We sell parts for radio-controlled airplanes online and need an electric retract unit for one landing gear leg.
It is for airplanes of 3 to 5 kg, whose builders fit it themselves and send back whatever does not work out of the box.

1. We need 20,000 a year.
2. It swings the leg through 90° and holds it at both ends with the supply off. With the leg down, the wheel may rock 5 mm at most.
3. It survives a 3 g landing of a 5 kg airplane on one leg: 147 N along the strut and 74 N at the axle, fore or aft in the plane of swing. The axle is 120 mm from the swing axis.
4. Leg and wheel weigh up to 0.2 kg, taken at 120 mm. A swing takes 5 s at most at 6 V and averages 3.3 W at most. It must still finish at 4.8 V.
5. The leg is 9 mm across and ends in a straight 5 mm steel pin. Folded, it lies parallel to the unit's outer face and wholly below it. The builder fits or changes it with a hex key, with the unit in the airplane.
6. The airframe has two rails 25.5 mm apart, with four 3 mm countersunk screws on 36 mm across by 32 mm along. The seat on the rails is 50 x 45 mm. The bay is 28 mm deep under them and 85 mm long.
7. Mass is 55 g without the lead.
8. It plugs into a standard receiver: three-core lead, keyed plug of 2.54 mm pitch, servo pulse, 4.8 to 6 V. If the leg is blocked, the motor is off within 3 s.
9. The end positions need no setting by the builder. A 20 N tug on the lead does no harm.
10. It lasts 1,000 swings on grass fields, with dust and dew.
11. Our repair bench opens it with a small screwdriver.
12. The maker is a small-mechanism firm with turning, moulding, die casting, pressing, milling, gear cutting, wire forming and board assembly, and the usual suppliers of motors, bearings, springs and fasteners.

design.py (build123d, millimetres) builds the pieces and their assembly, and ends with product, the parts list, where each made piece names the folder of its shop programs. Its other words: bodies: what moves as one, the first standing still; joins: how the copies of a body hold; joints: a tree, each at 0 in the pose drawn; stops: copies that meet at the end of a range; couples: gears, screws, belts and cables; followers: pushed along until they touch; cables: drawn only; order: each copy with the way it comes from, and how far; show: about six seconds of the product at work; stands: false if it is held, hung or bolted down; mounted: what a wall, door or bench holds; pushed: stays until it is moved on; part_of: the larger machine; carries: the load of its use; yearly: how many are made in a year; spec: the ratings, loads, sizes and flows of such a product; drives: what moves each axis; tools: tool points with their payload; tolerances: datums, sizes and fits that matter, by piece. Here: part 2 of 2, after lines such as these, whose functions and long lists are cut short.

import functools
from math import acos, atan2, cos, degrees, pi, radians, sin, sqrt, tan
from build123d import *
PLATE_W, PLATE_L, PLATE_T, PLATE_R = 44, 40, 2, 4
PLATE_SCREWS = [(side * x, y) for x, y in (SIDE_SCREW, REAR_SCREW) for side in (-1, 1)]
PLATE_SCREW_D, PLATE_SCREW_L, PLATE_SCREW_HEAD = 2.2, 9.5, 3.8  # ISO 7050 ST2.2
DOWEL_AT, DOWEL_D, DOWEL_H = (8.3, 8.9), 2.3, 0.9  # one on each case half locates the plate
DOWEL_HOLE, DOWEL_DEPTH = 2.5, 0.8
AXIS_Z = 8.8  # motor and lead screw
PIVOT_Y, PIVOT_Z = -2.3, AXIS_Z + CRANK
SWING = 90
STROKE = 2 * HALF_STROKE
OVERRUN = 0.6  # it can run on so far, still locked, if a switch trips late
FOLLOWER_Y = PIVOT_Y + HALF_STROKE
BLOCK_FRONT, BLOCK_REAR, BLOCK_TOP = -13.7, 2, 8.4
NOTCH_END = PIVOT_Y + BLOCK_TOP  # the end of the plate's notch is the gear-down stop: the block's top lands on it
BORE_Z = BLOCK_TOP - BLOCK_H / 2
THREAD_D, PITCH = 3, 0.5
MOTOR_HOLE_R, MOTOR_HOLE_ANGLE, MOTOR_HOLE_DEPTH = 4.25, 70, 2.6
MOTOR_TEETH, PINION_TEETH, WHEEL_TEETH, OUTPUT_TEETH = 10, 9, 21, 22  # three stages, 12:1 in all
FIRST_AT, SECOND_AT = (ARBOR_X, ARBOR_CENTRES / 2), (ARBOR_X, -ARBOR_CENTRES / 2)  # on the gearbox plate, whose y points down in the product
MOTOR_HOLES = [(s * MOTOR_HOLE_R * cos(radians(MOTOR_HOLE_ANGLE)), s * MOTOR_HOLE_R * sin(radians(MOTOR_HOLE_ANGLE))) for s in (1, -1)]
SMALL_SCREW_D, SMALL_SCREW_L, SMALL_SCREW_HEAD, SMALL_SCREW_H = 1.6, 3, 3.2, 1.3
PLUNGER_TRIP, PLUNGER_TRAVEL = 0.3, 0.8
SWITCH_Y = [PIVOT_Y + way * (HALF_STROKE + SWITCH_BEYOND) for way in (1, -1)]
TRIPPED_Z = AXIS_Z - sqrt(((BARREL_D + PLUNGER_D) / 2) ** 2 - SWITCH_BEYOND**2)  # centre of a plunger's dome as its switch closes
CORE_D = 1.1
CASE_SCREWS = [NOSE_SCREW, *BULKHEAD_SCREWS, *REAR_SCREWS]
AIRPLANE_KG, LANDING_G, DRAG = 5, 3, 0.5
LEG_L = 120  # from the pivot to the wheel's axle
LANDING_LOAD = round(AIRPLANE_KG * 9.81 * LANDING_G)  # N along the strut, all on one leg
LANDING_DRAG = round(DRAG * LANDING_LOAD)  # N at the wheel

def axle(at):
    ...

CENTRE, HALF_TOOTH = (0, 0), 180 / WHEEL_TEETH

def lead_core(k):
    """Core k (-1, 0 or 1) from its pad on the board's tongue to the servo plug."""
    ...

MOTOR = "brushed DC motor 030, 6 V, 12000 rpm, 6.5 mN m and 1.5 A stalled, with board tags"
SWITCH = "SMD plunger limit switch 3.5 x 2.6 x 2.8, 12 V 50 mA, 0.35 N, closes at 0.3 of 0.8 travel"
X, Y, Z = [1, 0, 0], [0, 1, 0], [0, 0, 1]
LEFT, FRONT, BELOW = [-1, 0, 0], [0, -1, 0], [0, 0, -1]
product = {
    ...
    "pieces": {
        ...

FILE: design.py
        "Motor": {"bought": MOTOR, "material": "steel", "finish": "zinc steel", "grams": 10.7,
                  "threads": [{"male": False, "d": SMALL_SCREW_D, "pitch": 0.35, "from": [x, y, 0], "to": [x, y, -MOTOR_HOLE_DEPTH]} for x, y in MOTOR_HOLES]},
        "Motor shaft": {"bought": MOTOR, "material": "steel", "finish": "steel", "grams": 0.3},
        "Limit switch": {"bought": SWITCH, "material": "pbt", "finish": "black plastic", "grams": 0.05},
        "Switch plunger": {"bought": SWITCH, "material": "acetal", "finish": "white plastic", "grams": 0.01},
        "Servo plug": {"bought": "keyed servo plug, 3 sockets at 2.54, 3 A", "material": "pbt", "finish": "black plastic", "grams": 0.5},
        "Front bush": {"bought": "sintered bush 2 x 4 x 3, ISO 2795", "material": "sintered bronze SINT-A50, oil-soaked", "finish": "bronze", "grams": 0.18},
        "Thrust bush": {"bought": "flanged sintered bush 3 x 5 x 4, flange 8 x 1.5", "material": "sintered bronze SINT-A50, oil-soaked", "finish": "bronze", "grams": 0.62},
        "Thrust clip": {"bought": "DIN6799 2.3", "finish": "blackened steel"},
        "Thrust washer": {"bought": "shim ring 3 x 6 x 0.5, steel, DIN 988", "material": "steel", "finish": "steel", "grams": 0.08},
        "Pivot pin": {"bought": "hardened dowel pin 3 m6 x 20, steel, ISO 8734", "material": "hardened steel, 60 HRC", "finish": "ground steel", "grams": 1.1},
        "Plate screw": {"bought": "countersunk tapping screw ST2.2 x 9.5, cross recess, ISO 7050", "material": "steel", "finish": "zinc steel", "grams": 0.22,
                        "threads": [{"male": True, "d": PLATE_SCREW_D, "pitch": -0.8, "from": [0, 0, -0.9], "to": [0, 0, -PLATE_SCREW_L]}]},
        "Case screw": {"bought": "TAPPING 1.6x12", "finish": "blackened steel"},
        "Gearbox screw": {"bought": "ISO7045 M1.6x3"},
        "Grub screw": {"bought": "ISO4026 M3x3", "finish": "blackened steel"},
    },
    "bodies": {
        "frame": ["Right case-1", "Left case-1", "Mounting plate-1"],
        "trunnion": ["Trunnion-1", "Grub screw-1", "Grub screw-2"],
        "follower": ["Follower-1"],
        "screw": ["Lead screw-1", "Output gear-1", "Thrust clip-1"],
        "second shaft": ["Second arbor-1", "Gear wheel-2"],
        "first shaft": ["First arbor-1", "Gear wheel-1"],
        "rotor": ["Motor shaft-1", "Motor pinion-1"],
        "up plunger": ["Switch plunger-1"],
        "down plunger": ["Switch plunger-2"],
    },
    "joins": [
        ["Motor pinion-1", "Motor shaft-1", "press"],
        ["Gear wheel-1", "First arbor-1", "press"],
        ["Gear wheel-2", "Second arbor-1", "press"],
        ["Output gear-1", "Lead screw-1", "press"],
        ["Gearbox post-1", "Gearbox plate-1", "press"],
        ["Gearbox post-2", "Gearbox plate-1", "press"],
        ["Front bush-1", "Gearbox plate-2", "press"],
        ["Thrust clip-1", "Lead screw-1", "snap"],
        ["Gearbox screw-1", "Motor-1", "glue"],  # thread locker, on all four
        ["Gearbox screw-2", "Motor-1", "glue"],
        ["Gearbox screw-3", "Gearbox post-1", "glue"],
        ["Gearbox screw-4", "Gearbox post-2", "glue"],
        ["Limit switch-1", "Control board-1", "solder"],
        ["Limit switch-2", "Control board-1", "solder"],
        ["Motor-1", "Control board-1", "solder"],
    ],
    "joints": [
        {"name": "swing", "type": "hinge", "on": "frame", "moves": "trunnion", "at": [0, PIVOT_Y, PIVOT_Z], "axis": LEFT, "range": [0, SWING]},
        {"name": "stroke", "type": "slide", "on": "frame", "moves": "follower", "at": [0, FOLLOWER_Y, AXIS_Z], "axis": FRONT, "range": [-OVERRUN, STROKE + OVERRUN]},
        {"name": "screw", "type": "hinge", "on": "frame", "moves": "screw", "at": axle(CENTRE), "axis": Y},
        {"name": "second shaft", "type": "hinge", "on": "frame", "moves": "second shaft", "at": axle(SECOND_AT), "axis": Y},
        {"name": "first shaft", "type": "hinge", "on": "frame", "moves": "first shaft", "at": axle(FIRST_AT), "axis": Y},
        {"name": "rotor", "type": "hinge", "on": "frame", "moves": "rotor", "at": axle(CENTRE), "axis": Y},
        {"name": "up switch", "type": "slide", "on": "frame", "moves": "up plunger", "at": [0, SWITCH_Y[0], TRIPPED_Z], "axis": Z, "range": [PLUNGER_TRIP - PLUNGER_TRAVEL, PLUNGER_TRIP]},
        {"name": "down switch", "type": "slide", "on": "frame", "moves": "down plunger", "at": [0, SWITCH_Y[1], TRIPPED_Z], "axis": Z, "range": [-PLUNGER_TRAVEL, 0]},
    ],
    "couples": [
        {"follows": "screw", "drive": "stroke", "ratio": 360 / PITCH, "between": ["Lead screw-1", "Follower-1"]},
        {"follows": "second shaft", "drive": "screw", "ratio": -OUTPUT_TEETH / PINION_TEETH, "between": ["Second arbor-1", "Output gear-1"]},
        {"follows": "first shaft", "drive": "second shaft", "ratio": -WHEEL_TEETH / PINION_TEETH, "between": ["First arbor-1", "Gear wheel-2"]},
        {"follows": "rotor", "drive": "first shaft", "ratio": -WHEEL_TEETH / MOTOR_TEETH, "between": ["Motor pinion-1", "Gear wheel-1"]},
    ],
    "followers": [
        {"joint": "swing", "between": ["Trunnion-1", "Follower-1"], "pushed": True},  # the fork holds the follower both ways, and its flats lock the ends
        {"joint": "up switch", "between": ["Switch plunger-1", "Follower-1"], "toward": 1},
        {"joint": "down switch", "between": ["Switch plunger-2", "Follower-1"], "toward": 1},
    ],
    "stops": [
        {"joint": "swing", "at": 0, "between": ["Trunnion-1", "Right case-1"]},
        {"joint": "swing", "at": SWING, "between": ["Trunnion-1", "Mounting plate-1"]},
    ],
    # Gears, arbor pivots, thread, both faces of the thrust bush, fork, slots and pivot pin run in lithium grease with PTFE (NLGI 2), put on in the order below.
    # The motor drives the first gear; its force is given at the follower. 8 mm/s unloaded; 49 mN m stall the screw, which takes 0.6 mN m a newton
    # at a greased friction of 0.15. 32 N give the rated 0.25 N m at mid swing
    "drives": [{"joint": "stroke", "by": ["Motor-1", "Motor shaft-1"], "rated": 41, "peak": 80, "speed": 8}],
    # The payload is the airplane, which stands on the locked leg; in flight the drive lifts leg and wheel, 0.2 kg at 120 mm at most
    "tools": [{"on": "Trunnion-1", "at": [0, PIVOT_Y + BLOCK_FRONT, PIVOT_Z + BORE_Z], "payload_kg": AIRPLANE_KG}],
    "carries": [{"on": ["Trunnion-1"], "newtons": LANDING_LOAD, "way": Y}],
    # Rails: VIN, 4.8 to 6 V from the receiver by the red and brown cores (26 AWG, plug 3 A); 0.6 A at the rated torque, 1.4 A stalled.
    #        +3V3, 5 mA, from regulator U2 on the board, for controller U1.
    # Command: the receiver's servo pulse, by the yellow core to U1.
    # Motor: bridge Q1 to Q4 (3 A; a leg's two gates are driven apart) on VIN, by two tracks along the board's tongue to the motor's tags;
    #        shunt R5 tells U1 its current, and U1 cuts a stall off after 2 s.
    # Limit switches: soldered to the board, on one input of U1, which then stops the motor by shorting it through Q2 and Q4.
    # There is no holding brake, encoder or stop button.
    "cables": [
        {"d": CORE_D, "finish": "#e0a018 plastic", "through": lead_core(-1)},
        {"d": CORE_D, "finish": "#c0281e plastic", "through": lead_core(0)},
        {"d": CORE_D, "finish": "#6a3028 plastic", "through": lead_core(1)},
    ],
    "order": [
        {"group": "first shaft", "steps": [{"put": ["First arbor-1"]}, {"put": ["Gear wheel-1"], "from": FRONT, "travel": 6}]},
        {"group": "second shaft", "steps": [{"put": ["Second arbor-1"]}, {"put": ["Gear wheel-2"], "from": FRONT, "travel": 8}]},
        {"group": "front plate", "steps": [{"put": ["Gearbox plate-2"]}, {"put": ["Front bush-1"], "from": Y, "travel": 4}]},
        {"group": "screw", "steps": [  # head, washer and thread are greased first
            {"put": ["Lead screw-1"]},
            {"put": ["Thrust bush-1"], "from": FRONT, "travel": 46},
            {"put": ["Thrust washer-1"], "from": FRONT, "travel": 42},
            {"put": ["Thrust clip-1"], "from": LEFT, "travel": 6},
            {"put": ["Follower-1"], "from": FRONT, "travel": 40},
            {"put": ["@front plate"], "from": FRONT, "travel": 8},
            {"put": ["Output gear-1"], "from": FRONT, "travel": 5},
        ]},
        {"group": "board", "steps": [  # the lead is soldered to the tongue's end while the board is loose
            {"put": ["Control board-1"]},
            {"put": ["Limit switch-1", "Switch plunger-1"], "from": Z, "travel": 5},
            {"put": ["Limit switch-2", "Switch plunger-2"], "from": Z, "travel": 5},
        ]},
        {"group": "drive", "steps": [
            {"put": ["Gearbox plate-1"]},
            {"put": ["Gearbox post-1", "Gearbox post-2"], "from": Y, "travel": 5},
            {"put": ["Motor-1", "Motor shaft-1"], "from": FRONT, "travel": 6},
            {"put": ["Gearbox screw-1", "Gearbox screw-2"], "from": Y, "travel": 12},
            {"put": ["Motor pinion-1"], "from": Y, "travel": 10},
            {"put": ["@first shaft"], "from": Y, "travel": 12},  # teeth and pivots of both shafts are greased
            {"put": ["@second shaft"], "from": Y, "travel": 12},
            {"put": ["@screw"], "from": Y, "travel": 8},
            {"put": ["Gearbox screw-3", "Gearbox screw-4"], "from": Y, "travel": 6},  # the follower is spun upright to let the driver by
            {"put": ["@board"], "from": BELOW, "travel": 6},  # onto the motor's tags, which are soldered from underneath; drive and board then go in as one
        ]},
        {"group": "trunnion", "steps": [  # the grub screws are only run in; they are tightened on the strut, with thread locker, when that is fitted
            {"put": ["Trunnion-1"]},
            {"put": ["Grub screw-1"], "from": LEFT, "travel": 6},
            {"put": ["Grub screw-2"], "from": X, "travel": 6},
        ]},
        {"put": ["Right case-1"]},  # the slots of both halves, the fork and the pivot pin are greased
        {"put": ["@drive"], "from": LEFT, "travel": 22},
        {"put": ["@trunnion"], "from": [0, -1, 1], "travel": 32},  # along the fork's slot, in under the shelf
        {"put": ["Pivot pin-1"], "from": LEFT, "travel": 24},
        {"put": ["Left case-1"], "from": LEFT, "travel": 14},
        {"put": [f"Case screw-{k + 1}" for k in range(len(CASE_SCREWS))], "from": LEFT, "travel": 18},
        {"put": ["Mounting plate-1"], "from": Z, "travel": 6},
        {"put": [f"Plate screw-{k + 1}" for k in range(len(PLATE_SCREWS))], "from": Z, "travel": 9},
        {"put": ["Servo plug-1"], "from": Z, "travel": 6},  # it comes crimped on the lead, which is soldered on and laid in with the board
    ],
    "show": [
        {"move": {"stroke": STROKE}, "seconds": 2.8, "steady": True},
        {"move": {"stroke": STROKE}, "seconds": 0.5},
        {"move": {"stroke": 0}, "seconds": 2.8, "steady": True},
        {"move": {"stroke": 0}, "seconds": 0.5},
    ],
    "tolerances": {  # the gear-down stop, from the underside and the dowel holes
        "Mounting plate": {"datums": [[0, PLATE_L / 2 - 2, 0], *[[side * DOWEL_AT[0], DOWEL_AT[1], DOWEL_DEPTH / 2] for side in (1, -1)]],
                           "features": [{"at": [0, NOTCH_END, PLATE_T / 2], "place": 0.07}]},
    },
    "stands": False,
    "mounted": ["Mounting plate-1"],
    "spec": {
        "grams": 55, "volts": 6, "watts": 3.3,
        "work": [{"drive": "stroke", "by": "motor", "out": "swing", "travel": SWING, "newtons": 250, "rated": 41}],
        "loads": [{"on": "Trunnion-1", "newtons": LANDING_DRAG, "way": Z, "at": [0, PIVOT_Y - LEG_L, PIVOT_Z + BORE_Z]}],
    },
}
